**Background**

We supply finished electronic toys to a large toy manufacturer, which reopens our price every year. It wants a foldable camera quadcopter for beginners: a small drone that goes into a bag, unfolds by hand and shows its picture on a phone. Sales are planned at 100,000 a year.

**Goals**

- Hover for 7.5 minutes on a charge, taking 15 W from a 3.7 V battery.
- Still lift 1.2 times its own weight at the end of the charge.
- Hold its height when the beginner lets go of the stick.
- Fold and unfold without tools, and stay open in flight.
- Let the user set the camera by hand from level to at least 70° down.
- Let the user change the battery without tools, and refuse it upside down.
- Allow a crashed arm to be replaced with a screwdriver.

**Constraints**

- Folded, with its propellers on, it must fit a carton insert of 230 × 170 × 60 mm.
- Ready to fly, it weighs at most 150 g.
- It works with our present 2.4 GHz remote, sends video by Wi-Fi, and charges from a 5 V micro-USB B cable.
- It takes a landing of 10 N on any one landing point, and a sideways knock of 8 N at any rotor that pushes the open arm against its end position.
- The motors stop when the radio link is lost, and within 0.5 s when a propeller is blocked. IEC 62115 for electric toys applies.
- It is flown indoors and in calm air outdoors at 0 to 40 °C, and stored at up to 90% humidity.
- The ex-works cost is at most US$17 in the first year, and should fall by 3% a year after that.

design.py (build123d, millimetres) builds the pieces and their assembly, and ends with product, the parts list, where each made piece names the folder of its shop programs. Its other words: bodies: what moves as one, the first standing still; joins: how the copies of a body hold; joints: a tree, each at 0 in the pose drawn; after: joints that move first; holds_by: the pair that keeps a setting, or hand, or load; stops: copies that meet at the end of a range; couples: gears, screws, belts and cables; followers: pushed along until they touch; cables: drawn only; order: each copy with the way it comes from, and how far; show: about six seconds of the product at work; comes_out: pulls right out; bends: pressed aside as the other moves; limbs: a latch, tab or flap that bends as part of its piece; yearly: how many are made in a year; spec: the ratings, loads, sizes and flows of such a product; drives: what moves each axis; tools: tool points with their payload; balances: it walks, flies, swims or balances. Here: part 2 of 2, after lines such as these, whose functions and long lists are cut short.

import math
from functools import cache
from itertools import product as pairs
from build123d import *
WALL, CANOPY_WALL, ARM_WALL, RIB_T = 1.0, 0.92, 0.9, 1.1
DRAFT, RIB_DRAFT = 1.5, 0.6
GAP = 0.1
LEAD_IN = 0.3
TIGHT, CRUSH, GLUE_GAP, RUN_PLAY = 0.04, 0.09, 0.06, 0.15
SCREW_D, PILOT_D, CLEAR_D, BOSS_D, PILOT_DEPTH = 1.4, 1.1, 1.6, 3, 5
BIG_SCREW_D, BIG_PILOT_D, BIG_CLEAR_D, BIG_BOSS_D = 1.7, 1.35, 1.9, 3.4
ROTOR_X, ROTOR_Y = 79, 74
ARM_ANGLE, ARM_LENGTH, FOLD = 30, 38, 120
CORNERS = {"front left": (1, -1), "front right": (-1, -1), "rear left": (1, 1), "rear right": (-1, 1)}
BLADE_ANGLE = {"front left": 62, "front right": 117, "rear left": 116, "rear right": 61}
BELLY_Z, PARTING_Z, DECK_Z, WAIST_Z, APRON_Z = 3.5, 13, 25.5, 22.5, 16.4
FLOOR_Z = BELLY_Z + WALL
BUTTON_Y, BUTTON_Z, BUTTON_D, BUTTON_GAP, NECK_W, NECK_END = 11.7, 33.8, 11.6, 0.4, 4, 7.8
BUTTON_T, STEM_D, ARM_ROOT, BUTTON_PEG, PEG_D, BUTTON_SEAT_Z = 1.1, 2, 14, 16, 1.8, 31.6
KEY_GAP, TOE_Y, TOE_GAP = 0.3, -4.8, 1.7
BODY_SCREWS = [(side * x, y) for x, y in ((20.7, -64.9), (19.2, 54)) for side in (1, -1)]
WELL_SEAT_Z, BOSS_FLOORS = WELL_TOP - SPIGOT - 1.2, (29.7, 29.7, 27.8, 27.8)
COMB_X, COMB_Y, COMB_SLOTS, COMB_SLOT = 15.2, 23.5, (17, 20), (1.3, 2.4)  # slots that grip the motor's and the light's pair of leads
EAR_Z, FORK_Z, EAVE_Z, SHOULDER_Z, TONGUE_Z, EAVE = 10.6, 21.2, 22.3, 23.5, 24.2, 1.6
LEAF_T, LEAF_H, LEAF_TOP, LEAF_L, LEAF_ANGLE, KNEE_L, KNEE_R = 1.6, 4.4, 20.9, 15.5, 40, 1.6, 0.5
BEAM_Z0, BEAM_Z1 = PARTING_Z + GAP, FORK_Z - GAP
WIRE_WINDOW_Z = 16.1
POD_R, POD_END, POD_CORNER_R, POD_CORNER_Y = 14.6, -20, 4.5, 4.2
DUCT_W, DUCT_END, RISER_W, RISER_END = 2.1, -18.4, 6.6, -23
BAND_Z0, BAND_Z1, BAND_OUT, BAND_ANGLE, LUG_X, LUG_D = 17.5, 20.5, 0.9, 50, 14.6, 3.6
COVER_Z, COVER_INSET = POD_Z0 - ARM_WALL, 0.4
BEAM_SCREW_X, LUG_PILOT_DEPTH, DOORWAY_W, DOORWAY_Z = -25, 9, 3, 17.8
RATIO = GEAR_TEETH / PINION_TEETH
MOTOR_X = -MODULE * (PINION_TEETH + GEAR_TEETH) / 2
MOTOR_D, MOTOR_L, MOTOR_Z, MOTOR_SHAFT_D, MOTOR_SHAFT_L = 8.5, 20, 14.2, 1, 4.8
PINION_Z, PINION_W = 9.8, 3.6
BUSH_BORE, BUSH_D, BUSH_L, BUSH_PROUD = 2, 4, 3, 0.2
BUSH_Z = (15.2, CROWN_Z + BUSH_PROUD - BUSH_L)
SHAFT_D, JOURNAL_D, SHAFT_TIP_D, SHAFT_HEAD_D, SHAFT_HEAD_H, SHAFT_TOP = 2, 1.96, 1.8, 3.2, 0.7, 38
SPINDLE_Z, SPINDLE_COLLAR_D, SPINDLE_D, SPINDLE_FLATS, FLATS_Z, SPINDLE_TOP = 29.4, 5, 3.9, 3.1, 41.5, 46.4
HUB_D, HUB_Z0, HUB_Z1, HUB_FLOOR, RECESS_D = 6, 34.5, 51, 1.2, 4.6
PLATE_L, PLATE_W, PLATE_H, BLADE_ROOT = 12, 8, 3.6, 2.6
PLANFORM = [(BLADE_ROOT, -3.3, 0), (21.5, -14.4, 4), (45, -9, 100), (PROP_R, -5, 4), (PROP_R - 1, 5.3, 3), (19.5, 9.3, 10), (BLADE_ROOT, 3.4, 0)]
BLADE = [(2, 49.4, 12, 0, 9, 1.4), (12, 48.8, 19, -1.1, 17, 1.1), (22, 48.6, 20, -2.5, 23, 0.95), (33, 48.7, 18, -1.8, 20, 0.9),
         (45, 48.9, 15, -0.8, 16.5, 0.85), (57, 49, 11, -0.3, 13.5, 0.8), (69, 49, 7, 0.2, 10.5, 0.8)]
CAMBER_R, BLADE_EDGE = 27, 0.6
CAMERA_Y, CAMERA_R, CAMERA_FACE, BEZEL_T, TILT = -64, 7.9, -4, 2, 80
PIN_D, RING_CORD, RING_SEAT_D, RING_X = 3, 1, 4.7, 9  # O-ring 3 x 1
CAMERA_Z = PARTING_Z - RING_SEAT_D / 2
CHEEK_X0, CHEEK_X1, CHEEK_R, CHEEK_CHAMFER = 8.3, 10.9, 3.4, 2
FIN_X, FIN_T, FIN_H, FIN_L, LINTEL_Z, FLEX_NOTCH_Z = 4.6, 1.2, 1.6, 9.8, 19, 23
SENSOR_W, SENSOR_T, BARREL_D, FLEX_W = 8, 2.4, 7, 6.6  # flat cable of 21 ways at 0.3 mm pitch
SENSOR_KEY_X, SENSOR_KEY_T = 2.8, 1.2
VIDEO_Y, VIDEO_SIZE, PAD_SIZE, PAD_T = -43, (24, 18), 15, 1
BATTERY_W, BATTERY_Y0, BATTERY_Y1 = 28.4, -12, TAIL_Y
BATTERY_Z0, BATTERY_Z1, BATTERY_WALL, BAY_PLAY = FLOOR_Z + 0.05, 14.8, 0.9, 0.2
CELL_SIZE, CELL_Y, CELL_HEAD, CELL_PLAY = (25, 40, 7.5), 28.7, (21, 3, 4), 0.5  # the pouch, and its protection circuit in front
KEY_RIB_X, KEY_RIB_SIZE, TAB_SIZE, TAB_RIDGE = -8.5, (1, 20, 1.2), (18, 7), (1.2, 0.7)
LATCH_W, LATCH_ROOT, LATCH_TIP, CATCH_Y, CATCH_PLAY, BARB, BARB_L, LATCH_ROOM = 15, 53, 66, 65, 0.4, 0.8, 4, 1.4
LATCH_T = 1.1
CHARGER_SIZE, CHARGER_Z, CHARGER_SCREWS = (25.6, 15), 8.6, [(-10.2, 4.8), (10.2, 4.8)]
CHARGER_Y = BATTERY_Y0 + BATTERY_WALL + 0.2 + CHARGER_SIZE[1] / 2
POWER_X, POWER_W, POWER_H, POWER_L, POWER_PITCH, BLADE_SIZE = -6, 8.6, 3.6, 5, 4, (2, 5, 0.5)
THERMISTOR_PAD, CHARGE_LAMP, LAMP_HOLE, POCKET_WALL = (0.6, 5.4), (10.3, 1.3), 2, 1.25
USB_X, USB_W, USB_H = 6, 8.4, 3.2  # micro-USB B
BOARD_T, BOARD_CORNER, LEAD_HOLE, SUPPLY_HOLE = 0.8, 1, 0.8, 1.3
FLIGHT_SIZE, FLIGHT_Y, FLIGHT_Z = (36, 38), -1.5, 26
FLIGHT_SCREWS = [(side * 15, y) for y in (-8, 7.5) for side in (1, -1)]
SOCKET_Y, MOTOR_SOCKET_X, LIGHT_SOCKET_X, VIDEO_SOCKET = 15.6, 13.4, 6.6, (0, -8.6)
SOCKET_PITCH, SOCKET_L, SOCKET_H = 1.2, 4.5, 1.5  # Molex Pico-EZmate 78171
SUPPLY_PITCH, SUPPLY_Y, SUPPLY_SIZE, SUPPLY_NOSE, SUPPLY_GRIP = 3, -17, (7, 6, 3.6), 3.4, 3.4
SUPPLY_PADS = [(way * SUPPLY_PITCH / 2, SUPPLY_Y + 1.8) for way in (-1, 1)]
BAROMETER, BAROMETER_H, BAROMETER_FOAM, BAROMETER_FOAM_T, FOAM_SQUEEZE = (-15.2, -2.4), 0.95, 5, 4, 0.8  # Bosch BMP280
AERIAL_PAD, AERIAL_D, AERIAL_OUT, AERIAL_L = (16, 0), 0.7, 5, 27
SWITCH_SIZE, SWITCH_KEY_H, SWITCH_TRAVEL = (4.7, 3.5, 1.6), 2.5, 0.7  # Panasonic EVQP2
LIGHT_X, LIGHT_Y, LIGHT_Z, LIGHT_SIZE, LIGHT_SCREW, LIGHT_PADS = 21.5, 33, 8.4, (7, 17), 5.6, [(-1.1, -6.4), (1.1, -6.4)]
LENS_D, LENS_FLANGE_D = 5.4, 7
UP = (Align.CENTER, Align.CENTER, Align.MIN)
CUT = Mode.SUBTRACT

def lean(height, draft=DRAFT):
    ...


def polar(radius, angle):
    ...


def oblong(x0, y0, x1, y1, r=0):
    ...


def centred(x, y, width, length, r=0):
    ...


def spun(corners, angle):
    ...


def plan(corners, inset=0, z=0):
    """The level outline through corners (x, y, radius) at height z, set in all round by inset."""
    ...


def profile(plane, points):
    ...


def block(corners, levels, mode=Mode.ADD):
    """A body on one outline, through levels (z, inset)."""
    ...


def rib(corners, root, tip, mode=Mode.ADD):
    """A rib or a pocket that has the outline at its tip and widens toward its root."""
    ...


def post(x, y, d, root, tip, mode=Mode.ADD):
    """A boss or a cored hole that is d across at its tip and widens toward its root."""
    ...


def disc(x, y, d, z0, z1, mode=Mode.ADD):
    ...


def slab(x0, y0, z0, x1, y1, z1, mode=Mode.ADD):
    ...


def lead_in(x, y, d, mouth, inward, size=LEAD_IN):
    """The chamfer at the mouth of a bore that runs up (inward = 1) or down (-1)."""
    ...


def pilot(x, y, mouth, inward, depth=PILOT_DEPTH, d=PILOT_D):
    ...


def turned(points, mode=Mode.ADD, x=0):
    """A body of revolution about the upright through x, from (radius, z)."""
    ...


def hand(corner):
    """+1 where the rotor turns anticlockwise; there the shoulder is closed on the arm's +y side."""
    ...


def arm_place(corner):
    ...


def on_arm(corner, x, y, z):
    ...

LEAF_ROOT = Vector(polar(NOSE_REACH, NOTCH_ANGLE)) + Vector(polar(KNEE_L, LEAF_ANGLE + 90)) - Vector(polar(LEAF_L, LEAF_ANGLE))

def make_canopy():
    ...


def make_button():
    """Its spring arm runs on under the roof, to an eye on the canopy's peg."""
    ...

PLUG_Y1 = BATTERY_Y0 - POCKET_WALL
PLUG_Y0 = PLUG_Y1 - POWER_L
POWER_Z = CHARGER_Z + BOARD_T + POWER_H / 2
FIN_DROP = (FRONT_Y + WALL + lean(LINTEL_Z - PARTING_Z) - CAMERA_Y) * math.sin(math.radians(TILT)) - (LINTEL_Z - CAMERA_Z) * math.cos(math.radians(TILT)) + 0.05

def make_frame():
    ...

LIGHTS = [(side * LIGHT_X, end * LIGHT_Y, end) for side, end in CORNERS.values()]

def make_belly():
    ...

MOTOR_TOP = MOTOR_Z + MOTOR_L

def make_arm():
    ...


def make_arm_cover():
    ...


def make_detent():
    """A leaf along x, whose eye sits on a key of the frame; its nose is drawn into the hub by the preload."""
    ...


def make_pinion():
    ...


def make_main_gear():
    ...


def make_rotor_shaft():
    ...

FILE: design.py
def spindle_stem(play, mode=Mode.ADD):
    """The spindle's stem with its two driving flats, or with play the propeller's bore."""
    with BuildPart() as stem:
        post(0, 0, SPINDLE_D + play, HUB_Z0 - 2 * GAP, SPINDLE_TOP)
        for way in (1, -1):
            flat = way * (SPINDLE_FLATS + play) / 2
            extrude(profile(Plane.YZ, [(flat, SPINDLE_TOP), (flat + way * 0.06, FLATS_Z + 0.6 + play), (flat + way * 0.7, FLATS_Z + play), (flat + way * 0.7, SPINDLE_TOP)]), amount=3, both=True, mode=CUT)
    add(stem.part, mode=mode)


def make_spindle():
    with BuildPart() as spindle:
        post(0, 0, SPINDLE_COLLAR_D - GAP, HUB_Z0 - GAP, SPINDLE_Z)
        spindle_stem(0)
        disc(0, 0, SHAFT_TIP_D - TIGHT, SPINDLE_Z, SHAFT_TOP, CUT)
        lead_in(0, 0, SHAFT_TIP_D, SPINDLE_Z, 1)
        pilot(0, 0, SPINDLE_TOP, -1)
    return spindle.part


def make_bush():
    with BuildPart() as bush:
        Cylinder(BUSH_D / 2, BUSH_L, align=UP)
        chamfer(bush.edges().filter_by(GeomType.CIRCLE), 0.2)
        Hole(BUSH_BORE / 2)
    return bush.part


def make_motor():
    """Can, magnet and end bell with brushes; the front face is at z = 0."""
    with BuildPart() as motor:
        Cylinder(MOTOR_D / 2, MOTOR_L, align=UP)
        chamfer(motor.edges().filter_by(GeomType.CIRCLE), 0.2)
        disc(0, 0, MOTOR_SHAFT_D + 0.05, 0, MOTOR_L - 2, CUT)
    return motor.part


def make_motor_rotor():
    with BuildPart() as rotor:
        disc(0, 0, MOTOR_SHAFT_D, -MOTOR_SHAFT_L, MOTOR_L - 2.05)
    return rotor.part


# Propeller

def camber(row, y):
    return row[1] + y * math.tan(math.radians(row[2])) - y * y / (2 * CAMBER_R)


def blade_curve(row, face):
    """Poles of the blade's upper (face = 1), middle (0) or lower (-1) line, a little wider than its outline."""
    _, _, _, middle, chord, thick = row
    height = lambda y: camber(row, y) + face * (thick - (thick - BLADE_EDGE) * (2 * (y - middle) / chord) ** 2) / 2
    y0, y1 = middle - 0.56 * chord, middle + 0.56 * chord
    return [(y0, height(y0)), (middle, 2 * height(middle) - (height(y0) + height(y1)) / 2), (y1, height(y1))]


def blade_section(row):
    upper, lower = blade_curve(row, 1), blade_curve(row, -1)
    with BuildSketch(Plane.YZ.offset(row[0])) as section:
        with BuildLine():
            Bezier(*upper)
            Line(upper[-1], lower[-1])
            Bezier(*lower[::-1])
            Line(lower[0], upper[0])
        make_face()
    return section.sketch


@cache
def make_propeller_ccw():
    with BuildPart() as blade:
        loft([blade_section(row) for row in BLADE])
        extrude(plan(PLANFORM, z=HUB_Z0), amount=20, mode=Mode.INTERSECT)
    with BuildPart() as propeller:
        extrude(plan(centred(0, 0, PLATE_L, PLATE_W, 3), z=HUB_Z1 - PLATE_H), amount=PLATE_H)
        chamfer(propeller.edges().group_by(Axis.Z)[-1], 0.4)
        with PolarLocations(0, 2):
            add(blade.part)
        post(0, 0, HUB_D, HUB_Z1 - PLATE_H, HUB_Z0)
        spindle_stem(RUN_PLAY, CUT)
        lead_in(0, 0, SPINDLE_D + 0.3, HUB_Z0, 1, 0.2)
        post(0, 0, RECESS_D, HUB_Z1, SPINDLE_TOP + HUB_FLOOR, CUT)
        disc(0, 0, CLEAR_D, SPINDLE_TOP, HUB_Z1, CUT)
    return propeller.part


def make_propeller_cw():
    with BuildPart() as propeller:
        add(make_propeller_ccw())
        mirror(about=Plane.XZ, mode=Mode.REPLACE)
    return propeller.part


# Camera: built looking along +z, with the tilt axis along x

RIM_Z = -CAMERA_FACE - BEZEL_T


def camera_ball(radius, mode=Mode.ADD, draft=DRAFT):
    with BuildSketch(Plane.XZ) as section:
        with BuildLine():
            ThreePointArc((0, -radius), polar(radius, -45), (radius, 0))
            Polyline((radius, 0), (radius - lean(RIM_Z, draft), RIM_Z), (0, RIM_Z), (0, -radius))
        make_face()
    revolve(section.sketch, Axis.Z, mode=mode)


def make_camera_shell():
    half = SENSOR_W / 2
    with BuildPart() as shell:
        camera_ball(CAMERA_R)
        with BuildSketch(Plane.YZ):
            Circle(PIN_D / 2)
        extrude(amount=CHEEK_X1, both=True)
        chamfer(shell.edges().filter_by(GeomType.CIRCLE).filter_by(lambda edge: abs(edge.arc_center.X) > CHEEK_X1 - GAP), LEAD_IN)
        for side in (1, -1):  # fins that end the tilt
            rib(oblong(side * FIN_X - FIN_T / 2, -FIN_DROP - FIN_H, side * FIN_X + FIN_T / 2, -FIN_DROP), -3, -FIN_L)
        with BuildPart(mode=CUT):
            camera_ball(CAMERA_R - WALL, draft=-DRAFT)
            for way in (1, -1):  # seats of the camera module, and eight keys that grip it beside its corners
                rib(oblong(-0.6, way * 2.4, 0.6, way * 8), -CAMERA_R, -SENSOR_T, CUT)
                for angle in range(0, 360, 90):
                    key = spun(centred(way * SENSOR_KEY_X, half + 2, SENSOR_KEY_T, 4), angle)
                    block(key, [(-CAMERA_R, -0.08), (-0.5, -TIGHT / 2), (0, GAP)], CUT)
        slab(-FLEX_W / 2 - 0.2, -0.7, -CAMERA_R, FLEX_W / 2 + 0.2, 0.7, -SENSOR_T, CUT)
    return shell.part


def make_camera_bezel():
    outer, inner, face = CAMERA_R - lean(RIM_Z), CAMERA_R - WALL, -CAMERA_FACE
    hole = BARREL_D / 2 + GAP
    with BuildPart() as bezel:
        turned([(hole, face - 0.4), (hole + 1.2, face), (outer - 1.2, face), (outer - 0.4, face - 1), (outer, RIM_Z), (inner, RIM_Z), (inner, RIM_Z - 0.7), (inner - LEAD_IN, RIM_Z - 1),
                (inner - WALL, RIM_Z - 1), (inner - WALL - 0.1, face - 1.4), (hole, face - 1.4)])
    return bezel.part


def make_camera_module():
    with BuildPart() as module:
        slab(-SENSOR_W / 2, -SENSOR_W / 2, -SENSOR_T, SENSOR_W / 2, SENSOR_W / 2, 0)
        turned([(0, 0), (BARREL_D / 2 + 0.5, 0), (BARREL_D / 2 + 0.5, -CAMERA_FACE - 1.45), (BARREL_D / 2, -CAMERA_FACE - 1.45), (BARREL_D / 2, -CAMERA_FACE - 0.5),
                (2.2, -CAMERA_FACE - 0.5), (1.2, -CAMERA_FACE - 1), (0, -CAMERA_FACE - 0.7)])
    return module.part


def make_o_ring():
    with BuildPart() as ring:
        Torus((PIN_D + RING_CORD) / 2, RING_CORD / 2)
    return ring.part


def make_video_board():
    """Wi-Fi video module, with its screening can and the flat cable's socket, which opens toward the free room behind it."""
    width, length = VIDEO_SIZE
    with BuildPart() as board:
        Box(width, length, 0.8, align=UP)
        slab(-9, -6, 0.8, 9, 3, 2.6)
        slab(-FLEX_W / 2 - 0.9, length / 2 - 4, 0.8, FLEX_W / 2 + 0.9, length / 2 - 0.5, 2)
    return board.part


def make_foam_pad():
    """Double-sided foam tape."""
    with BuildPart() as pad:
        extrude(plan(centred(0, 0, PAD_SIZE, PAD_SIZE, 1)), amount=PAD_T)
    return pad.part


def make_barometer_foam():
    """Open-cell foam that is stuck under the roof, presses on the barometer's port and keeps the rotors' wash off it."""
    with BuildPart() as foam:
        extrude(plan(centred(0, 0, BAROMETER_FOAM, BAROMETER_FOAM, 1)), amount=BAROMETER_FOAM_T)
    return foam.part


# Battery

CASE = oblong(-BATTERY_W / 2, BATTERY_Y0, BATTERY_W / 2, BATTERY_Y1, 1.5)
LID_Z = BATTERY_Z1 - BATTERY_WALL
TRAY_FLOOR = BATTERY_Z0 + BATTERY_WALL
PORT_Z = CHARGER_Z + BOARD_T
CELL_FRONT = CELL_Y - CELL_SIZE[1] / 2 - CELL_HEAD[1]
CELL_STOP, BULKHEAD = CELL_Y + CELL_SIZE[1] / 2 + CELL_PLAY, CELL_FRONT - CELL_PLAY
LEAD_NOTCH = oblong(POWER_X - POWER_PITCH / 2 - 1, BULKHEAD - 2, THERMISTOR_PAD[0] + 0.8, BULKHEAD + 0.4)
PORTS = [(POWER_X, POWER_W, POWER_H), (USB_X, USB_W, USB_H)]


def tray_body(inset, mode=Mode.ADD):
    block(CASE, [(BATTERY_Z0 + inset, inset + lean(LID_Z - BATTERY_Z0 - inset, RIB_DRAFT)), (LID_Z, inset)], mode)


def port(x, width):
    return oblong(x - width / 2 - GAP, BATTERY_Y0 - 1, x + width / 2 + GAP, BATTERY_Y0 + BATTERY_WALL + 0.5)


def make_battery_tray():
    with BuildPart() as tray:
        tray_body(0)
        with BuildPart(mode=CUT):
            tray_body(BATTERY_WALL)
            for x, y in CHARGER_SCREWS:
                post(x, CHARGER_Y + y, BOSS_D, BATTERY_Z0, CHARGER_Z, CUT)
            for x, _, _ in PORTS:
                rib(oblong(x - 0.45, BATTERY_Y0, x + 0.45, BATTERY_Y0 + 3), BATTERY_Z0, CHARGER_Z, CUT)
            rib(oblong(-BATTERY_W / 2, CELL_STOP, BATTERY_W / 2, CELL_STOP + BATTERY_WALL), BATTERY_Z0, LID_Z, CUT)
            # bulkhead between cell and charger board, whose cheeks take the pouch's shoulders
            rib(oblong(-BATTERY_W / 2, BULKHEAD - 0.7, BATTERY_W / 2, BULKHEAD), BATTERY_Z0, LID_Z, CUT)
            for side in (1, -1):
                x = CELL_HEAD[0] / 2 + CELL_PLAY
                rib(oblong(side * x, BULKHEAD - 0.3, side * (x + 0.8), BULKHEAD + CELL_HEAD[1] + 0.2), BATTERY_Z0, LID_Z - 2, CUT)
            rib(oblong(-LATCH_W / 2, CELL_STOP + 0.3, LATCH_W / 2, LATCH_TIP), BATTERY_Z0, BATTERY_Z0 + LATCH_T, CUT)
        rib(LEAD_NOTCH, LID_Z, PORT_Z, CUT)
        for x, y in CHARGER_SCREWS:
            pilot(x, CHARGER_Y + y, CHARGER_Z, -1, CHARGER_Z - BATTERY_Z0)
        for x, width, _ in PORTS:
            rib(port(x, width), LID_Z, PORT_Z, CUT)
        # latch: a tongue in the floor, with a barb whose ramp faces the way in
        with BuildSketch(Plane.XY.offset(BATTERY_Z0)):
            with Locations((0, LATCH_ROOT)):
                Rectangle(LATCH_W + 2, LATCH_TIP + 1 - LATCH_ROOT, align=(Align.CENTER, Align.MIN))
                Rectangle(LATCH_W, LATCH_TIP - LATCH_ROOT, align=(Align.CENTER, Align.MIN), mode=CUT)
        extrude(amount=LATCH_T, mode=CUT)
        barb = [(CATCH_Y - BARB_L, BATTERY_Z0), (CATCH_Y - 1.2, BATTERY_Z0 - BARB), (CATCH_Y, BATTERY_Z0 - BARB), (CATCH_Y, BATTERY_Z0)]
        extrude(profile(Plane.YZ, barb), amount=LATCH_W / 2, both=True)
    return tray.part


def make_battery_lid():
    with BuildPart() as lid:
        block(CASE, [(LID_Z, 0), (BATTERY_Z1, LEAD_IN)])
        # pull tab, with a ridge on each face
        tab, end, (ridge, high) = TAB_SIZE[0] / 2, BATTERY_Y1 + TAB_SIZE[1], TAB_RIDGE
        block(oblong(-tab, BATTERY_Y1 - 2, tab, end, 1.5), [(LID_Z, 0), (BATTERY_Z1, GAP)])
        for root, tip in ((BATTERY_Z1, BATTERY_Z1 + high), (LID_Z, LID_Z - high)):
            block(oblong(1.5 - tab, end - ridge - 0.3, tab - 1.5, end - 0.3), [(root, 0), (tip, 0.15)])
        # key, which lets the pack in only the right way up
        width, length, height = KEY_RIB_SIZE
        block(centred(KEY_RIB_X, BATTERY_Y0 + 0.4 + length / 2, width, length, 0.45), [(BATTERY_Z1, 0), (BATTERY_Z1 + height, GAP)])
        inside = BATTERY_W / 2 - BATTERY_WALL - 0.05
        for side in (1, -1):  # locating lips
            for y0, y1 in ((BATTERY_Y0 + 2, BULKHEAD - 1.2), (LATCH_ROOT, BATTERY_Y1 - 2)):
                rib(oblong(side * (inside - 0.9), y0, side * inside, y1), LID_Z, LID_Z - 1)
        for x, width, height in PORTS:  # tabs that close the ports above the sockets
            rib(oblong(x - width / 2, BATTERY_Y0 + 0.1, x + width / 2, BATTERY_Y0 + 1), LID_Z, PORT_Z + height + GAP)
        rib(centred(0, CATCH_Y - 0.5, 5, RIB_T), LID_Z, BATTERY_Z0 + LATCH_T + LATCH_ROOM)  # stop that saves the latch from being bent too far
        extrude(plan(oblong(-11, CELL_STOP + 2.5, 11, CATCH_Y - 2, 3), z=LID_Z), amount=BATTERY_WALL, mode=CUT)  # opening that saves mass
        disc(CHARGE_LAMP[0], CHARGER_Y + CHARGE_LAMP[1], LAMP_HOLE, LID_Z, BATTERY_Z1, CUT)  # shows the charging lamp
        lead_in(CHARGE_LAMP[0], CHARGER_Y + CHARGE_LAMP[1], LAMP_HOLE, BATTERY_Z1, -1)
    return lid.part


def make_cell():
    with BuildPart() as cell:
        Box(*CELL_SIZE, align=UP)
        fillet(cell.edges().filter_by(Axis.Y), 2)
        with Locations((0, -(CELL_SIZE[1] + CELL_HEAD[1]) / 2, CELL_SIZE[2] - CELL_HEAD[2] / 2 - 0.5)):
            Box(*CELL_HEAD)
    return cell.part


def make_battery_socket():
    """Its mouth is at y = 0, and it stands on z = 0."""
    width, length, thick = BLADE_SIZE
    with BuildPart() as socket:
        slab(-POWER_W / 2, 0, 0, POWER_W / 2, POWER_L + 1, POWER_H)
        with Locations((0, 0, POWER_H / 2)), GridLocations(POWER_PITCH, 1, 2, 1):
            Box(width + 0.4, 2 * length, thick, mode=CUT)
    return socket.part


def make_battery_plug():
    width, length, thick = BLADE_SIZE
    with BuildPart() as plug:
        slab(-POWER_W / 2, -POWER_L, FLOOR_Z - POWER_Z, POWER_W / 2, 0, POWER_H / 2)
        with Locations((0, length / 2)), GridLocations(POWER_PITCH, 1, 2, 1):
            Box(width, length, thick)
    return plug.part


# Boards and what sits on them

def bare_board(size, screws, pads=(), pad_d=LEAD_HOLE):
    extrude(plan(centred(0, 0, *size, BOARD_CORNER)), amount=BOARD_T)
    for spots, d in ((screws, CLEAR_D), (pads, pad_d)):
        for x, y in spots:
            disc(x, y, d, 0, BOARD_T, CUT)


def make_flight_board():
    with BuildPart() as board:
        bare_board(FLIGHT_SIZE, FLIGHT_SCREWS, SUPPLY_PADS, SUPPLY_HOLE)
    return board.part


def make_charger_board():
    with BuildPart() as board:
        bare_board(CHARGER_SIZE, CHARGER_SCREWS)
    return board.part


def make_light_board():
    with BuildPart() as board:
        bare_board(LIGHT_SIZE, [(0, LIGHT_SCREW)], LIGHT_PADS)
    return board.part


def make_lens():
    with BuildPart() as lens:
        outer = (LENS_D - GLUE_GAP) / 2
        turned([(0, -WALL), (outer - LEAD_IN, -WALL), (outer, LEAD_IN - WALL), (outer, 0), (LENS_FLANGE_D / 2, 0), (LENS_FLANGE_D / 2, 1.1), (outer - 1, 1.1), (outer - 1.3, 0.2), (0, 0.2)])
    return lens.part


def plug_half(poles):
    return SOCKET_PITCH * (poles - 1) / 2 + 0.9


def wire_socket(poles):
    """Open above and toward -y, where the leads leave."""
    half = plug_half(poles)
    slab(-half - 0.6, -SOCKET_L / 2, 0, half + 0.6, SOCKET_L / 2, SOCKET_H)
    slab(-half, -SOCKET_L / 2, 0.3, half, SOCKET_L / 2 - 0.6, SOCKET_H, CUT)
    slab(-half - 0.3, -1.2, 0.3, half + 0.3, -0.4, SOCKET_H, CUT)


def wire_plug(poles):
    half = plug_half(poles)
    slab(-half - TIGHT / 2, -SOCKET_L / 2, 0.3, half + TIGHT / 2, SOCKET_L / 2 - 0.6, SOCKET_H + 0.1)
    slab(-half - 0.3, -1.2, 0.3, half + 0.3, -0.4, SOCKET_H + 0.1)


def make_socket():
    with BuildPart() as socket:
        wire_socket(2)
    return socket.part


def make_plug():
    with BuildPart() as plug:
        wire_plug(2)
    return plug.part


def make_video_socket():
    with BuildPart() as socket:
        wire_socket(4)
    return socket.part


def make_video_plug():
    with BuildPart() as plug:
        wire_plug(4)
    return plug.part


def supply_nose(play, mode):
    """One cut corner keys the plug to its socket."""
    x, z, middle = SUPPLY_SIZE[0] / 2 - 0.6 + play, SUPPLY_SIZE[2] / 2 - 0.6 + play, -SUPPLY_SIZE[2] / 2
    section = [(-x, middle - z), (x - 0.8, middle - z), (x, middle - z + 0.8), (x, middle + z), (-x, middle + z)]
    extrude(profile(Plane.XZ.offset(SUPPLY_SIZE[1] / 2), section), amount=SUPPLY_NOSE, dir=(0, 1, 0), mode=mode)


def make_supply_socket():
    """It hangs under z = 0, with its mouth toward -y and its two legs up through the board."""
    width, length, height = SUPPLY_SIZE
    with BuildPart() as socket:
        slab(-width / 2, -length / 2, -height, width / 2, length / 2, 0)
        supply_nose(0, CUT)
        for x, y in SUPPLY_PADS:
            disc(x, y - SUPPLY_Y, SUPPLY_HOLE - 0.2, 0, BOARD_T + 0.4)
    return socket.part


def make_supply_plug():
    width, length, height = SUPPLY_SIZE
    with BuildPart() as plug:
        slab(-width / 2, -length / 2 - SUPPLY_GRIP, -height, width / 2, -length / 2, 0)
        supply_nose(TIGHT / 2, Mode.ADD)
    return plug.part


def make_switch():
    with BuildPart() as switch:
        Box(*SWITCH_SIZE, align=UP)
        disc(0, 0, 1.7, 1 - SWITCH_TRAVEL, SWITCH_SIZE[2], CUT)
    return switch.part


def make_switch_key():
    with BuildPart() as key:
        disc(0, 0, 1.6, 1, SWITCH_KEY_H)
    return key.part


def make_aerial():
    """A quarter wave at 2.4 GHz, lying on z = 0."""
    with BuildPart() as aerial:
        with BuildLine(Plane.XY.offset(AERIAL_D / 2)) as way:
            FilletPolyline((-0.6, 0), (AERIAL_OUT, 0), (AERIAL_OUT, -AERIAL_L), radius=3)
        with BuildSketch(Plane(way.line @ 0, z_dir=way.line % 0)):
            Circle(AERIAL_D / 2)
        sweep(path=way.line)
    return aerial.part


def make_screw(d, length):
    head, height = 0.95 * d, 0.83 * d
    with BuildPart() as screw:
        turned([(0, -length), (0.15, -length), (d / 2, 0.8 * d - length), (d / 2, 0), (head, 0), (head, 0.48 * d), (0.66 * d, height), (0, height)])
        for size in ((d, d / 4), (d / 4, d)):
            with Locations((0, 0, height)):
                Box(*size, d, mode=CUT)
    return screw.part


# Where the copies stand

FLIP = Rot(180, 0, 0)
ARMS = [arm_place(corner) for corner in CORNERS.values()]
ROTORS = [Location((side * ROTOR_X, end * ROTOR_Y, 0), (0, 0, BLADE_ANGLE[name])) for name, (side, end) in CORNERS.items()]
HANDS = [hand(corner) for corner in CORNERS.values()]
MOTOR_PLACES = [place * Pos(MOTOR_X, 0, MOTOR_Z) for place in ARMS]
CAMERA = Location((0, CAMERA_Y, CAMERA_Z), (90, 0, 0))
FLIGHT = Pos(0, FLIGHT_Y, FLIGHT_Z)
ON_FLIGHT = FLIGHT * Pos(0, 0, BOARD_T)
SOCKET_SPOTS = [(side * x, end * SOCKET_Y, 180 * (end > 0)) for x in (MOTOR_SOCKET_X, LIGHT_SOCKET_X) for side, end in CORNERS.values()]
SOCKETS = [ON_FLIGHT * Location((x, y, 0), (0, 0, turn)) for x, y, turn in SOCKET_SPOTS]
LIGHT_BOARDS = [Location((x, y, LIGHT_Z + BOARD_T), (0, 0, 180 * (end < 0))) * Rot(0, 180, 0) for x, y, end in LIGHTS]

SWITCH = Pos(0, BUTTON_Y, FLIGHT_Z + BOARD_T)

if __name__ == "__main__":
    arm, cover, detent, bush = make_arm(), make_arm_cover(), make_detent(), make_bush()
    motor, motor_rotor, pinion, gear, shaft, spindle = make_motor(), make_motor_rotor(), make_pinion(), make_main_gear(), make_rotor_shaft(), make_spindle()
    clockwise, anticlockwise = make_propeller_cw(), make_propeller_ccw()
    ring, pad, lens, light, socket, plug = make_o_ring(), make_foam_pad(), make_lens(), make_light_board(), make_socket(), make_plug()
    short_screw, screw, long_screw = make_screw(SCREW_D, 4), make_screw(SCREW_D, 5), make_screw(BIG_SCREW_D, 6)
    assembly = Compound(children=[
        Location() * make_frame(),  # Frame-1
        Location() * make_belly(),  # Belly-1
        Location() * make_canopy(),  # Canopy-1
        Pos(0, BUTTON_Y, 0) * make_button(),  # Power button-1
        *[place * arm for place in ARMS],  # Arm
        *[place * cover for place in ARMS],  # Arm cover
        *[place * Location((-ARM_LENGTH, 0, LEAF_TOP - LEAF_H / 2), (90 - 90 * way, 0, 0)) * Location(LEAF_ROOT, LEAF_ANGLE) * detent for place, way in zip(ARMS, HANDS)],  # Detent leaf
        *[place * Pos(0, 0, z) * bush for place in ARMS for z in BUSH_Z],  # Bush
        *[place * motor for place, way in zip(MOTOR_PLACES, HANDS) if way < 0],  # Motor CW
        *[place * motor for place, way in zip(MOTOR_PLACES, HANDS) if way > 0],  # Motor CCW
        *[place * motor_rotor for place, way in zip(MOTOR_PLACES, HANDS) if way < 0],  # Motor rotor CW
        *[place * motor_rotor for place, way in zip(MOTOR_PLACES, HANDS) if way > 0],  # Motor rotor CCW
        *[place * Pos(MOTOR_X, 0, PINION_Z) * pinion for place in ARMS],  # Pinion
        *[place * gear for place in ARMS],  # Main gear
        *[place * shaft for place in ARMS],  # Rotor shaft
        *[place * spindle for place in ROTORS],  # Spindle
        *[place * clockwise for place, way in zip(ROTORS, HANDS) if way < 0],  # Propeller CW
        *[place * anticlockwise for place, way in zip(ROTORS, HANDS) if way > 0],  # Propeller CCW
        CAMERA * make_camera_shell(),  # Camera shell-1
        CAMERA * make_camera_bezel(),  # Camera bezel-1
        CAMERA * make_camera_module(),  # Camera module-1
        *[Location((side * RING_X, CAMERA_Y, CAMERA_Z), (0, 90, 0)) * ring for side in (1, -1)],  # Friction ring
        Pos(0, VIDEO_Y, FLOOR_Z) * pad,  # Foam pad-1
        Pos(0, VIDEO_Y, FLOOR_Z + PAD_T) * make_video_board(),  # Video board-1
        FLIGHT * make_flight_board(),  # Flight board-1
        *[place * socket for place in SOCKETS],  # Socket
        *[place * plug for place in SOCKETS],  # Plug
        ON_FLIGHT * Pos(*VIDEO_SOCKET) * make_video_socket(),  # Video socket-1
        ON_FLIGHT * Pos(*VIDEO_SOCKET) * make_video_plug(),  # Video plug-1
        FLIGHT * Pos(0, SUPPLY_Y) * make_supply_socket(),  # Supply socket-1
        FLIGHT * Pos(0, SUPPLY_Y) * make_supply_plug(),  # Supply plug-1
        ON_FLIGHT * Pos(*BAROMETER, BAROMETER_H) * make_barometer_foam(),  # Barometer foam-1
        ON_FLIGHT * Pos(*AERIAL_PAD) * make_aerial(),  # Aerial-1
        SWITCH * make_switch(),  # Power switch-1
        SWITCH * make_switch_key(),  # Power switch key-1
        *[place * light for place in LIGHT_BOARDS],  # Light board
        *[Pos(x, y, FLOOR_Z) * lens for x, y, end in LIGHTS if end < 0],  # Front lens
        *[Pos(x, y, FLOOR_Z) * lens for x, y, end in LIGHTS if end > 0],  # Rear lens
        Pos(POWER_X, PLUG_Y1, POWER_Z) * make_battery_plug(),  # Battery plug-1
        Location() * make_battery_tray(),  # Battery tray-1
        Location() * make_battery_lid(),  # Battery lid-1
        Pos(0, CELL_Y, TRAY_FLOOR) * make_cell(),  # Cell-1
        Pos(0, CHARGER_Y, CHARGER_Z) * make_charger_board(),  # Charger board-1
        Pos(POWER_X, BATTERY_Y0, PORT_Z) * make_battery_socket(),  # Battery socket-1
        *[place * Pos(x, 0, z) * FLIP * short_screw for place in ARMS for x, z in ((LUG_X, COVER_Z), (BEAM_SCREW_X, BEAM_Z0))],  # Cover screw
        *[place * Pos(0, 0, SPINDLE_TOP + HUB_FLOOR) * screw for place in ROTORS],  # Propeller screw
        *[place * Pos(-ARM_LENGTH, 0, EAR_Z) * FLIP * long_screw for place in ARMS],  # Hinge screw
        *[Pos(x, y, WELL_SEAT_Z) * FLIP * long_screw for x, y in BODY_SCREWS],  # Body screw
        *[ON_FLIGHT * Pos(x, y) * short_screw for x, y in FLIGHT_SCREWS],  # Board screw
        *[Pos(x, y + end * LIGHT_SCREW, LIGHT_Z + BOARD_T) * short_screw for x, y, end in LIGHTS],  # Light screw
        *[Pos(x, CHARGER_Y + y, PORT_Z) * short_screw for x, y in CHARGER_SCREWS],  # Charger screw
    ])


# Leads

LEAD_D, SUPPLY_D = 0.7, 1.4  # 28 AWG and 20 AWG
DOWN, UPWARD = (0, 0, -1), (0, 0, 1)
PLUG_Z = FLIGHT_Z + BOARD_T + 1


def heading(corner, x, y, z=0):
    return tuple(Vector(on_arm(corner, x, y, z)) - Vector(on_arm(corner, 0, 0, 0)))


def lead(d, colour, *through):
    return {"d": d, "finish": f"{colour} plastic", "through": [list(point) for point in through]}


def in_comb(corner, slot, pole, z):
    """A lead of the pair that stands in a slot of the deck."""
    side, end = corner
    return "frame", (side * (COMB_SLOTS[slot] + pole * 0.3), FLIGHT_Y + end * (COMB_Y - COMB_SLOT[1] / 2 + pole * 0.3), z), UPWARD


def in_plug(corner, socket_x, pole):
    """Plus (pole = 1) is on pin 1 of every socket."""
    side, end = corner
    return "frame", (side * socket_x + pole * end * SOCKET_PITCH / 2, FLIGHT_Y + end * (SOCKET_Y + SOCKET_L / 2), PLUG_Z), (0, -end, 0)


def motor_lead(name, pole):
    """From the end bell down the duct, along the beam, past the hinge sleeve, and up through its slot in the deck to its plug."""
    corner = side, end = CORNERS[name]
    way, body = hand(corner), f"{name} arm"
    inward, across, z = heading(corner, -1, 0), pole * 0.42, WIRE_WINDOW_Z - 1.05 + pole * 0.42
    colours = ("black", "white") if way > 0 else ("blue", "red")
    return lead(LEAD_D, colours[pole > 0],
                (body, on_arm(corner, MOTOR_X - 0.5, way * across, MOTOR_TOP), heading(corner, -0.8, 0, 0.6)),
                (body, on_arm(corner, MOTOR_X - 2.6, way * across, MOTOR_TOP + 1.1), inward),
                (body, on_arm(corner, DUCT_END + 0.7, way * across, MOTOR_TOP - 1.4), DOWN),
                (body, on_arm(corner, DUCT_END + 0.7, way * across, z + 3.4), DOWN),
                (body, on_arm(corner, POD_END - 1, -way * 1.2, z), heading(corner, -0.9, -way * 0.44)),
                (body, on_arm(corner, BEAM_SCREW_X - 3, -way * 3.6, z), inward),
                (body, on_arm(corner, -ARM_LENGTH + 0.4, -way * 4, z), inward),
                (body, on_arm(corner, -ARM_LENGTH - 2.6, -way * 5.6, z), heading(corner, -0.5, -way * 0.87)),
                ("frame", on_arm(corner, -ARM_LENGTH - 15, -way * 0.5, z), inward),
                ("frame", (side * 18, end * 33, z + 3.5), (-side * 0.2, -end * 0.95, 0.2)),
                in_comb(corner, 0, pole * way, DECK_Z - WALL), in_comb(corner, 0, pole * way, DECK_Z),
                ("frame", (side * (MOTOR_SOCKET_X + 1.4) + pole * end * 0.5, FLIGHT_Y + end * (COMB_Y - 1.6), PLUG_Z + 0.4), (-side * 0.8, -end * 0.6, 0)),
                in_plug(corner, MOTOR_SOCKET_X, pole))


def light_lead(corner, pole):
    side, end = corner
    pad = (side * LIGHT_X + pole * end * LIGHT_PADS[1][0], end * (LIGHT_Y + LIGHT_PADS[1][1]), LIGHT_Z + BOARD_T)
    return lead(LEAD_D, "red" if pole > 0 else "black",
                ("frame", pad, UPWARD), in_comb(corner, 1, pole * hand(corner), DECK_Z - WALL), in_comb(corner, 1, pole * hand(corner), DECK_Z - 0.4),
                ("frame", (side * MOTOR_SOCKET_X, FLIGHT_Y + end * (COMB_Y + 3 - pole * hand(corner) * 0.4), PLUG_Z), (-side, 0, 0)),
                in_plug(corner, LIGHT_SOCKET_X, pole))


def video_lead(k, colour):
    x = (k - 1.5) * SOCKET_PITCH
    return lead(LEAD_D, colour,
                ("frame", (x + 8.5, VIDEO_Y + VIDEO_SIZE[1] / 2 - 1.5, FLOOR_Z + PAD_T + 0.8), UPWARD),
                ("frame", (x + 3, -34, DECK_Z - 2), (-0.3, 0.1, 0.95)),
                ("frame", (x, -24, PLUG_Z + 1.2), (0, 1, 0)),
                ("frame", (x, FLIGHT_Y + VIDEO_SOCKET[1] - SOCKET_L / 2, PLUG_Z), (0, 1, 0)))


def camera_lead(x):
    """Over the video board in a slack arch, and straight into its socket from behind."""
    mouth, z = VIDEO_Y + VIDEO_SIZE[1] / 2 - 0.5, FLOOR_Z + PAD_T + 1.4
    return lead(0.4, "#c8822a", ("camera", (x, CAMERA_Y + SENSOR_T, CAMERA_Z), (0, 1, 0)), ("camera", (x, CAMERA_Y + CAMERA_R + 0.3, CAMERA_Z), (0, 1, 0)),
                ("frame", (x, VIDEO_Y - 3, CAMERA_Z + 7), (0, 1, 0)), ("frame", (x, mouth + 6, z + 3), DOWN),
                ("frame", (x, mouth + 3, z), (0, -1, 0)), ("frame", (x, mouth, z), (0, -1, 0)))


def supply_lead(k, colour):
    """From the battery plug in a slack loop to the plug under the flight board's front edge."""
    x, y, z = SUPPLY_PADS[k][0], FLIGHT_Y + SUPPLY_Y - SUPPLY_SIZE[1] / 2 - SUPPLY_GRIP, FLIGHT_Z - SUPPLY_SIZE[2] / 2
    start = POWER_X + (k - 0.5) * POWER_PITCH
    return lead(SUPPLY_D, colour, ("frame", (start, PLUG_Y0, POWER_Z + 0.8), (0, -1, 0)), ("frame", ((start + x) / 2, y - 6, (POWER_Z + z) / 2), UPWARD), ("frame", (x, y, z), (0, 1, 0)))


def cell_lead(x, y, z, d, colour):
    return lead(d, colour, ("battery", (x, CELL_FRONT, PORT_Z + 1), (0, -1, 0)), ("battery", (x, y, z), (0, -1, 0)))


def copies(piece, *numbers):
    return [f"{piece}-{n}" for n in numbers]


NUMBERED = list(enumerate(CORNERS.items(), 1))
HANDED = ["CW-1", "CCW-1", "CCW-2", "CW-2"]  # a motor's hand is seen from its shaft, a propeller's from above
PROPELLERS, MOTORS, ARMATURES = ([f"{piece} {copy}" for copy in HANDED] for piece in ("Propeller", "Motor", "Motor rotor"))
SLATE, BLACK, GREEN = "#5d6480 plastic", "#38393c plastic", "#1f6b3a plastic"
MOTOR = {way: f"8520 coreless DC motor {way} 3.7 V 6 W 50000 rpm with knurled shaft" for way in ("CW", "CCW")}
SWITCH_NAME = "EVQP2 tactile switch 2.4 N 20 mA"
BELOW, ABOVE = {"from": DOWN, "travel": 40}, {"from": UPWARD, "travel": 40}
# Motor: 0.707 mN m/A, 0.57 ohm, 0.17 A idle. Hover takes 0.0007 N m at 4,150 rotor rpm; the peak is that of the current limit, while a rotor speeds up.
# With the cell's sag, full throttle gives 5,500 rpm and 1.75 times the weight on a full cell, 5,000 rpm and 1.45 times at 3.7 V.
MOTOR_RATED, MOTOR_PEAK, MESH_YIELD, ROTOR_RPM = 0.001, 0.0019, 0.88, 5500
LATCH_LIFT, PARKED = 6, 38
BUTTON_PRESS = round(math.degrees(math.asin((KEY_GAP + SWITCH_TRAVEL) / (ARM_ROOT + STEM_D / 2))), 1)


def moulded(folder, material, finish, **more):
    return {"folder": folder, "material": material, "finish": finish, **more}


def arm_steps(n):
    return {"group": f"arm {n}", "steps": [
        {"put": [f"Arm-{n}"]},
        {"put": [f"Bush-{2 * n - 1}"], **BELOW},
        {"put": [f"Bush-{2 * n}"], **ABOVE},
        {"group": f"motor {n}", "steps": [{"put": [MOTORS[n - 1], ARMATURES[n - 1]]}, {"put": [f"Pinion-{n}"], **BELOW}]},
        {"put": [f"@motor {n}"], **BELOW},
        {"group": f"shaft {n}", "steps": [{"put": [f"Rotor shaft-{n}"]}, {"put": [f"Main gear-{n}"], **ABOVE}]},
        {"put": [f"@shaft {n}"], **BELOW},
        {"put": [f"Spindle-{n}"], **ABOVE},
        {"put": [f"Arm cover-{n}"], **BELOW},
        {"put": copies("Cover screw", 2 * n - 1, 2 * n), **BELOW}]}


def folded(angle):
    return {**{f"{name} fold": angle for name in CORNERS}, **{f"{name} propeller": hand(corner) * (PARKED - BLADE_ANGLE[name]) + angle for name, corner in CORNERS.items()}}


product = {
    "name": "Folding camera quadcopter",
    "yearly": 100000,
    "balances": True,
    "pieces": {
        "Frame": moulded("frame", "ABS", SLATE),
        "Belly": moulded("belly", "ABS", SLATE),
        "Canopy": moulded("canopy", "ABS", SLATE),
        "Power button": moulded("power_button", "ABS", SLATE),
        "Arm": moulded("arm", "ABS", SLATE),
        "Arm cover": moulded("arm_cover", "ABS", SLATE),
        "Detent leaf": moulded("detent_leaf", "acetal (POM)", BLACK, flexible=True),
        "Pinion": moulded("pinion", "acetal (POM)", "white plastic"),
        "Main gear": moulded("main_gear", "PA12", "white plastic"),
        "Rotor shaft": {"folder": "rotor_shaft", "material": "stainless steel 304", "finish": "stainless steel"},
        "Spindle": moulded("spindle", "acetal (POM)", SLATE),
        "Propeller CW": moulded("propeller_cw", "PP", BLACK),
        "Propeller CCW": moulded("propeller_ccw", "PP", BLACK),
        "Camera shell": moulded("camera_shell", "ABS", BLACK),
        "Camera bezel": moulded("camera_bezel", "ABS", BLACK),
        "Front lens": moulded("lens", "PC", "clear"),
        "Rear lens": moulded("lens", "PC", "#d02020 plastic"),  # clear red
        "Battery tray": moulded("battery_tray", "ABS", SLATE),
        "Battery lid": moulded("battery_lid", "ABS", SLATE),
        "Foam pad": {"folder": "foam_pad", "material": "foam", "finish": "black rubber"},
        "Barometer foam": {"folder": "barometer_foam", "material": "foam", "finish": "black rubber"},
        "Flight board": {"folder": "flight_board", "material": "FR4", "finish": GREEN},
        "Charger board": {"folder": "charger_board", "material": "FR4", "finish": GREEN},
        "Light board": {"folder": "light_board", "material": "FR4", "finish": GREEN},
        **{f"Motor {way}": {"bought": name, "material": "steel", "finish": "blackened steel", "grams": 4.85} for way, name in MOTOR.items()},
        **{f"Motor rotor {way}": {"bought": name, "material": "steel", "finish": "steel", "grams": 0.15} for way, name in MOTOR.items()},
        "Bush": {"bought": "ISO 2795 oil-filled sintered bronze bush 2x4x3", "material": "sintered bronze", "finish": "bronze", "grams": 0.18},
        "Friction ring": {"bought": "ORING 3x1"},
        "Camera module": {"bought": "720p camera module 8 x 8 with lens and flat cable, 2.8 V 0.15 W", "material": "glass", "finish": "#1c1826 plastic", "grams": 0.5},
        "Video board": {"bought": "Wi-Fi video transmitter board 3.7 V 0.8 W", "material": "FR4", "finish": "#1f4f8f plastic", "grams": 2},
        "Cell": {"bought": "752540 lithium polymer cell 3.7 V 600 mAh 25C with protection circuit and thermistor", "material": "aluminium", "finish": "aluminium", "grams": 15},
        "Battery socket": {"bought": "2-pole blade battery socket 15 A", "material": "PA6", "finish": "black plastic", "grams": 0.4},
        "Battery plug": {"bought": "2-pole blade battery plug 15 A", "material": "PA6", "finish": "black plastic", "grams": 0.6},
        "Supply socket": {"bought": "2-pole keyed power socket, 3 mm pitch, 15 A", "material": "PA6", "finish": "white plastic", "grams": 0.25},
        "Supply plug": {"bought": "2-pole keyed power plug, 3 mm pitch, 15 A", "material": "PA6", "finish": "white plastic", "grams": 0.25},
        "Socket": {"bought": "Molex Pico-EZmate 2-pole socket 3 A", "material": "PA6", "finish": "white plastic", "grams": 0.04},
        "Plug": {"bought": "Molex Pico-EZmate 2-pole plug 3 A", "material": "PA6", "finish": "black plastic", "grams": 0.03},
        "Video socket": {"bought": "Molex Pico-EZmate 4-pole socket 2 A", "material": "PA6", "finish": "white plastic", "grams": 0.06},
        "Video plug": {"bought": "Molex Pico-EZmate 4-pole plug 2 A", "material": "PA6", "finish": "black plastic", "grams": 0.05},
        "Aerial": {"bought": "2.4 GHz quarter-wave wire aerial", "material": "copper", "finish": "grey plastic", "grams": 0.04},
        "Power switch": {"bought": SWITCH_NAME, "material": "PA6", "finish": "steel", "grams": 0.04},
        "Power switch key": {"bought": SWITCH_NAME, "material": "PA6", "finish": "black plastic", "grams": 0.01},
        **{name: {"bought": "TAPPING 1.4x4"} for name in ("Cover screw", "Board screw", "Light screw", "Charger screw")},
        "Propeller screw": {"bought": "TAPPING 1.4x5"},  # holds the lift only: the spindle's flats drive, and the thread that it forms locks it
        **{name: {"bought": "TAPPING 1.7x6"} for name in ("Hinge screw", "Body screw")},
    },
    "bodies": {
        "frame": ["Frame-1"],
        **{f"{name} arm": [f"Arm-{n}", f"Arm cover-{n}", MOTORS[n - 1], *copies("Bush", 2 * n - 1, 2 * n), *copies("Cover screw", 2 * n - 1, 2 * n)] for n, (name, _) in NUMBERED},
        **{f"{name} rotor": [f"Rotor shaft-{n}", f"Main gear-{n}", f"Spindle-{n}", PROPELLERS[n - 1], f"Propeller screw-{n}"] for n, (name, _) in NUMBERED},
        **{f"{name} armature": [ARMATURES[n - 1], f"Pinion-{n}"] for n, (name, _) in NUMBERED},
        "camera": ["Camera shell-1", "Camera bezel-1", "Camera module-1"],
        "battery": ["Battery tray-1", "Battery lid-1", "Cell-1", "Charger board-1", "Battery socket-1", *copies("Charger screw", 1, 2)],
        "switch key": ["Power switch key-1"],
    },
    "joins": [
        # Pinion, gear and spindle sit on straight knurls, which are drawn as plain seats
        *[join for n in range(1, 5) for join in (
            [f"Bush-{2 * n - 1}", f"Arm-{n}", "press"], [f"Bush-{2 * n}", f"Arm-{n}", "press"], [MOTORS[n - 1], f"Arm-{n}", "press"],
            [f"Pinion-{n}", ARMATURES[n - 1], "press"], [f"Main gear-{n}", f"Rotor shaft-{n}", "press"], [f"Spindle-{n}", f"Rotor shaft-{n}", "press"],
            [f"Detent leaf-{n}", "Frame-1", "press"])],
        *[[lens, "Belly-1", "glue"] for lens in (*copies("Front lens", 1, 2), *copies("Rear lens", 1, 2))],
        # The plugs are held by their friction locks, and come off by hand
        *[join for n in range(1, 9) for join in ([f"Socket-{n}", "Flight board-1", "solder"], [f"Plug-{n}", f"Socket-{n}", "press"])],
        ["Video socket-1", "Flight board-1", "solder"], ["Video plug-1", "Video socket-1", "press"], ["Power switch-1", "Flight board-1", "solder"], ["Aerial-1", "Flight board-1", "solder"],
        ["Supply socket-1", "Flight board-1", "solder"], ["Supply plug-1", "Supply socket-1", "press"],
        ["Foam pad-1", "Belly-1", "glue"], ["Video board-1", "Foam pad-1", "glue"], ["Cell-1", "Battery tray-1", "glue"], ["Barometer foam-1", "Canopy-1", "glue"],  # double-sided tape
        ["Camera module-1", "Camera shell-1", "press"], ["Camera bezel-1", "Camera shell-1", "glue"], ["Power button-1", "Canopy-1", "glue"],
        ["Battery socket-1", "Charger board-1", "solder"], ["Battery lid-1", "Battery tray-1", "glue"],
    ],
    "joints": [
        *[{"name": f"{name} fold", "type": "hinge", "on": "frame", "moves": f"{name} arm", "at": on_arm(corner, -ARM_LENGTH, 0, (BEAM_Z0 + BEAM_Z1) / 2),
           "axis": (0, 0, -hand(corner)), "range": [0, FOLD], "holds_by": [f"Detent leaf-{n}", f"Arm-{n}"]} for n, (name, corner) in NUMBERED],
        *[{"name": f"{name} propeller", "type": "hinge", "on": f"{name} arm", "moves": f"{name} rotor", "at": on_arm(corner, 0, 0, BUSH_Z[1]), "axis": (0, 0, hand(corner))} for name, corner in CORNERS.items()],
        *[{"name": f"{name} motor", "type": "hinge", "on": f"{name} arm", "moves": f"{name} armature", "at": on_arm(corner, MOTOR_X, 0, MOTOR_Z + 2), "axis": (0, 0, hand(corner))} for name, corner in CORNERS.items()],
        {"name": "camera tilt", "type": "hinge", "on": "frame", "moves": "camera", "at": (0, CAMERA_Y, CAMERA_Z), "axis": (1, 0, 0), "range": [0, TILT], "holds_by": ["Friction ring-1", "Camera shell-1"]},
        {"name": "battery slide", "type": "slide", "on": "frame", "moves": "battery", "at": (0, CELL_Y, POWER_Z), "axis": (0, 1, 0), "range": [0, BATTERY_Y1 - BATTERY_Y0],
         "comes_out": True, "after": {"latch": LATCH_LIFT}, "holds_by": ["Battery tray-1", "Belly-1"]},
        {"name": "switch travel", "type": "slide", "on": "frame", "moves": "switch key", "at": (0, BUTTON_Y, PLUG_Z), "axis": DOWN, "range": [0, SWITCH_TRAVEL]},
    ],
    "limbs": [
        {"name": "latch", "of": "Battery tray-1", "box": [[-LATCH_W / 2 - 0.5, LATCH_ROOT, BELLY_Z - 1], [LATCH_W / 2 + 0.5, LATCH_TIP + 0.5, BATTERY_Z0 + LATCH_T + 0.5]],
         "at": (0, LATCH_ROOT, BATTERY_Z0 + LATCH_T / 2), "axis": (1, 0, 0), "range": [0, LATCH_LIFT]},
        {"name": "button", "of": "Power button-1", "box": [[-BUTTON_D, -BUTTON_D, FLIGHT_Z + BOARD_T + TOE_GAP - 0.5], [BUTTON_D, ARM_ROOT, BUTTON_Z + 1]],
         "at": (0, BUTTON_Y + ARM_ROOT, BUTTON_SEAT_Z - BUTTON_T / 2), "axis": (1, 0, 0), "range": [0, BUTTON_PRESS]},
    ],
    "followers": [{"joint": "switch travel", "between": ["Power switch key-1", "button"], "toward": -1}],
    "stops": [
        *[{"joint": f"{name} fold", "at": angle, "between": [f"Arm-{n}", "Frame-1"]} for n, (name, _) in NUMBERED for angle in (0, FOLD)],
        {"joint": "camera tilt", "at": 0, "between": ["Camera shell-1", "Belly-1"]},
        {"joint": "camera tilt", "at": TILT, "between": ["Camera shell-1", "Frame-1"]},
        {"joint": "battery slide", "at": 0, "between": ["Battery tray-1", "Belly-1"]},
    ],
    "bends": [[f"Detent leaf-{n}", f"Arm-{n}"] for n in range(1, 5)],
    "couples": [{"follows": f"{name} motor", "drive": f"{name} propeller", "ratio": -RATIO, "between": [f"Pinion-{n}", f"Main gear-{n}"]} for n, (name, _) in NUMBERED],
    "drives": [{"joint": f"{name} propeller", "by": [MOTORS[n - 1], ARMATURES[n - 1]], "rated": MOTOR_RATED * RATIO * MESH_YIELD, "peak": MOTOR_PEAK * RATIO * MESH_YIELD,
                "speed": ROTOR_RPM * 6, "brake": False} for n, (name, _) in NUMBERED],
    "tools": [{"on": "Camera module-1", "at": (0, CAMERA_Y + CAMERA_FACE, CAMERA_Z), "payload_kg": 0}],
    # VBAT: the cell (25C, 15 A), 3.7 V, 4 A in level hover, 8 A at full throttle and 12 A with all four motors at their limit; cell leads, 15 A blade connector, 20 AWG pair, 15 A plug.
    # VMOT: VBAT behind a 20 A P-channel MOSFET, which is on only while the controller arms it; a plane of the flight board.
    # VSYS: VBAT behind the transistor that the button latches on, 0.35 A.
    # +3V0: regulator on VSYS, 40 mA, for controller, inertial sensor, barometer and radio, which all sit on the flight board.
    # +5V: micro-USB socket of the battery, 0.25 A, for its charger; the cell's thermistor has the third cell lead.
    # Motors: 1.15 A each in hover and 1.9 A at full throttle, on VMOT through a 5 A MOSFET and a 20 milliohm shunt each, by a 3 A plug and a 28 AWG pair. No brakes, no encoders.
    # The controller reads each shunt, holds its mean current to 2.9 A, and disarms when a rotor stays at that limit for 0.3 s, as a blocked one does,
    # or for 0.3 s above half the blocked current of its throttle setting, which catches one blocked at low throttle.
    # Lights: 12 mA each, on VSYS through one MOSFET, by a plug and a pair each. Video module: 0.25 A on VSYS, by four leads; it feeds the camera by the flat cable.
    # Stop: a press on the button resets the controller by wire, whatever it is doing; pull-downs then open VMOT and all four gates. The remote's stop key or a lost link disarms too.
    "cables": [
        *[motor_lead(name, pole) for name in CORNERS for pole in (1, -1)],
        *[light_lead(corner, pole) for corner in CORNERS.values() for pole in (1, -1)],
        *[video_lead(k, colour) for k, colour in enumerate(("red", "black", "yellow", "white"))],
        supply_lead(0, "red"), supply_lead(1, "black"),
        *[cell_lead(POWER_X + way * POWER_PITCH / 2, BATTERY_Y0 + POWER_L + 1, POWER_Z, SUPPLY_D, colour) for way, colour in ((-1, "red"), (1, "black"))],
        cell_lead(THERMISTOR_PAD[0], CHARGER_Y + THERMISTOR_PAD[1], PORT_Z + LEAD_D / 2, LEAD_D, "yellow"),
        *[camera_lead(way * (FLEX_W - 1) / 2) for way in (1, -1)],  # the flat cable, drawn as its two edges
    ],
    "order": [
        {"put": ["Frame-1"]},
        {"put": copies("Detent leaf", 1, 2, 3, 4), **BELOW},
        *[step for n in range(1, 5) for step in (arm_steps(n), {"put": [f"@arm {n}"], **BELOW})],
        {"group": "belly", "steps": [
            {"put": ["Belly-1"]},
            {"put": [*copies("Front lens", 1, 2), *copies("Rear lens", 1, 2), "Foam pad-1", "Battery plug-1"], **ABOVE},
            {"put": [*copies("Light board", 1, 2, 3, 4), "Video board-1"], **ABOVE},
            {"put": copies("Light screw", 1, 2, 3, 4), **ABOVE},
            {"group": "camera", "steps": [
                {"put": ["Camera shell-1"]},
                {"put": ["Camera module-1"], "from": (0, -1, 0), "travel": 15},
                {"put": ["Camera bezel-1"], "from": (0, -1, 0), "travel": 15},
                {"put": ["Friction ring-1"], "from": (1, 0, 0), "travel": 10},
                {"put": ["Friction ring-2"], "from": (-1, 0, 0), "travel": 10}]},
            {"put": ["@camera"], **ABOVE}]},
        {"put": ["@belly"], **BELOW},
        {"put": copies("Hinge screw", 1, 2, 3, 4), **BELOW},
        {"group": "flight board", "steps": [
            {"put": ["Flight board-1"]},
            {"put": [*copies("Socket", *range(1, 9)), "Video socket-1", "Aerial-1"], **ABOVE},
            {"put": ["Power switch-1", "Power switch key-1"], **ABOVE},
            {"put": ["Supply socket-1"], **BELOW}]},
        {"put": ["@flight board"], **ABOVE},
        {"put": copies("Board screw", 1, 2, 3, 4), **ABOVE},
        {"put": [*copies("Plug", *range(1, 9)), "Video plug-1"], **ABOVE},
        {"put": ["Supply plug-1"], "path": [(0, -8, 0), (0, 0, 30)]},
        {"group": "canopy", "steps": [{"put": ["Canopy-1"]}, {"put": ["Power button-1", "Barometer foam-1"], **BELOW}]},
        {"put": ["@canopy"], **ABOVE},
        {"put": copies("Body screw", 1, 2, 3, 4), **BELOW},
        {"group": "battery", "steps": [
            {"put": ["Battery tray-1"]},
            {"group": "charger", "steps": [{"put": ["Charger board-1"]}, {"put": ["Battery socket-1"], **ABOVE}]},
            {"put": ["@charger"], **ABOVE},
            {"put": [*copies("Charger screw", 1, 2), "Cell-1"], **ABOVE},
            {"put": ["Battery lid-1"], **ABOVE}]},
        {"put": ["@battery"], "from": (0, 1, 0), "travel": 95},
        {"put": PROPELLERS, **ABOVE},
        {"put": copies("Propeller screw", 1, 2, 3, 4), **ABOVE},
    ],
    "show": [
        {"move": folded(0), "seconds": 0.4},
        {"move": folded(FOLD), "seconds": 1.2},
        {"move": folded(0), "seconds": 1.2},
        {"move": {"button": BUTTON_PRESS}, "seconds": 0.2},
        {"move": {"button": 0, "camera tilt": 45}, "light": True, "seconds": 0.6},
        {"move": {f"{name} propeller": 2880 for name in CORNERS}, "seconds": 3, "steady": True},
    ],
    "spec": {"grams": 112, "volts": 3.7, "watts": 15, "run_hours": 0.125},
}
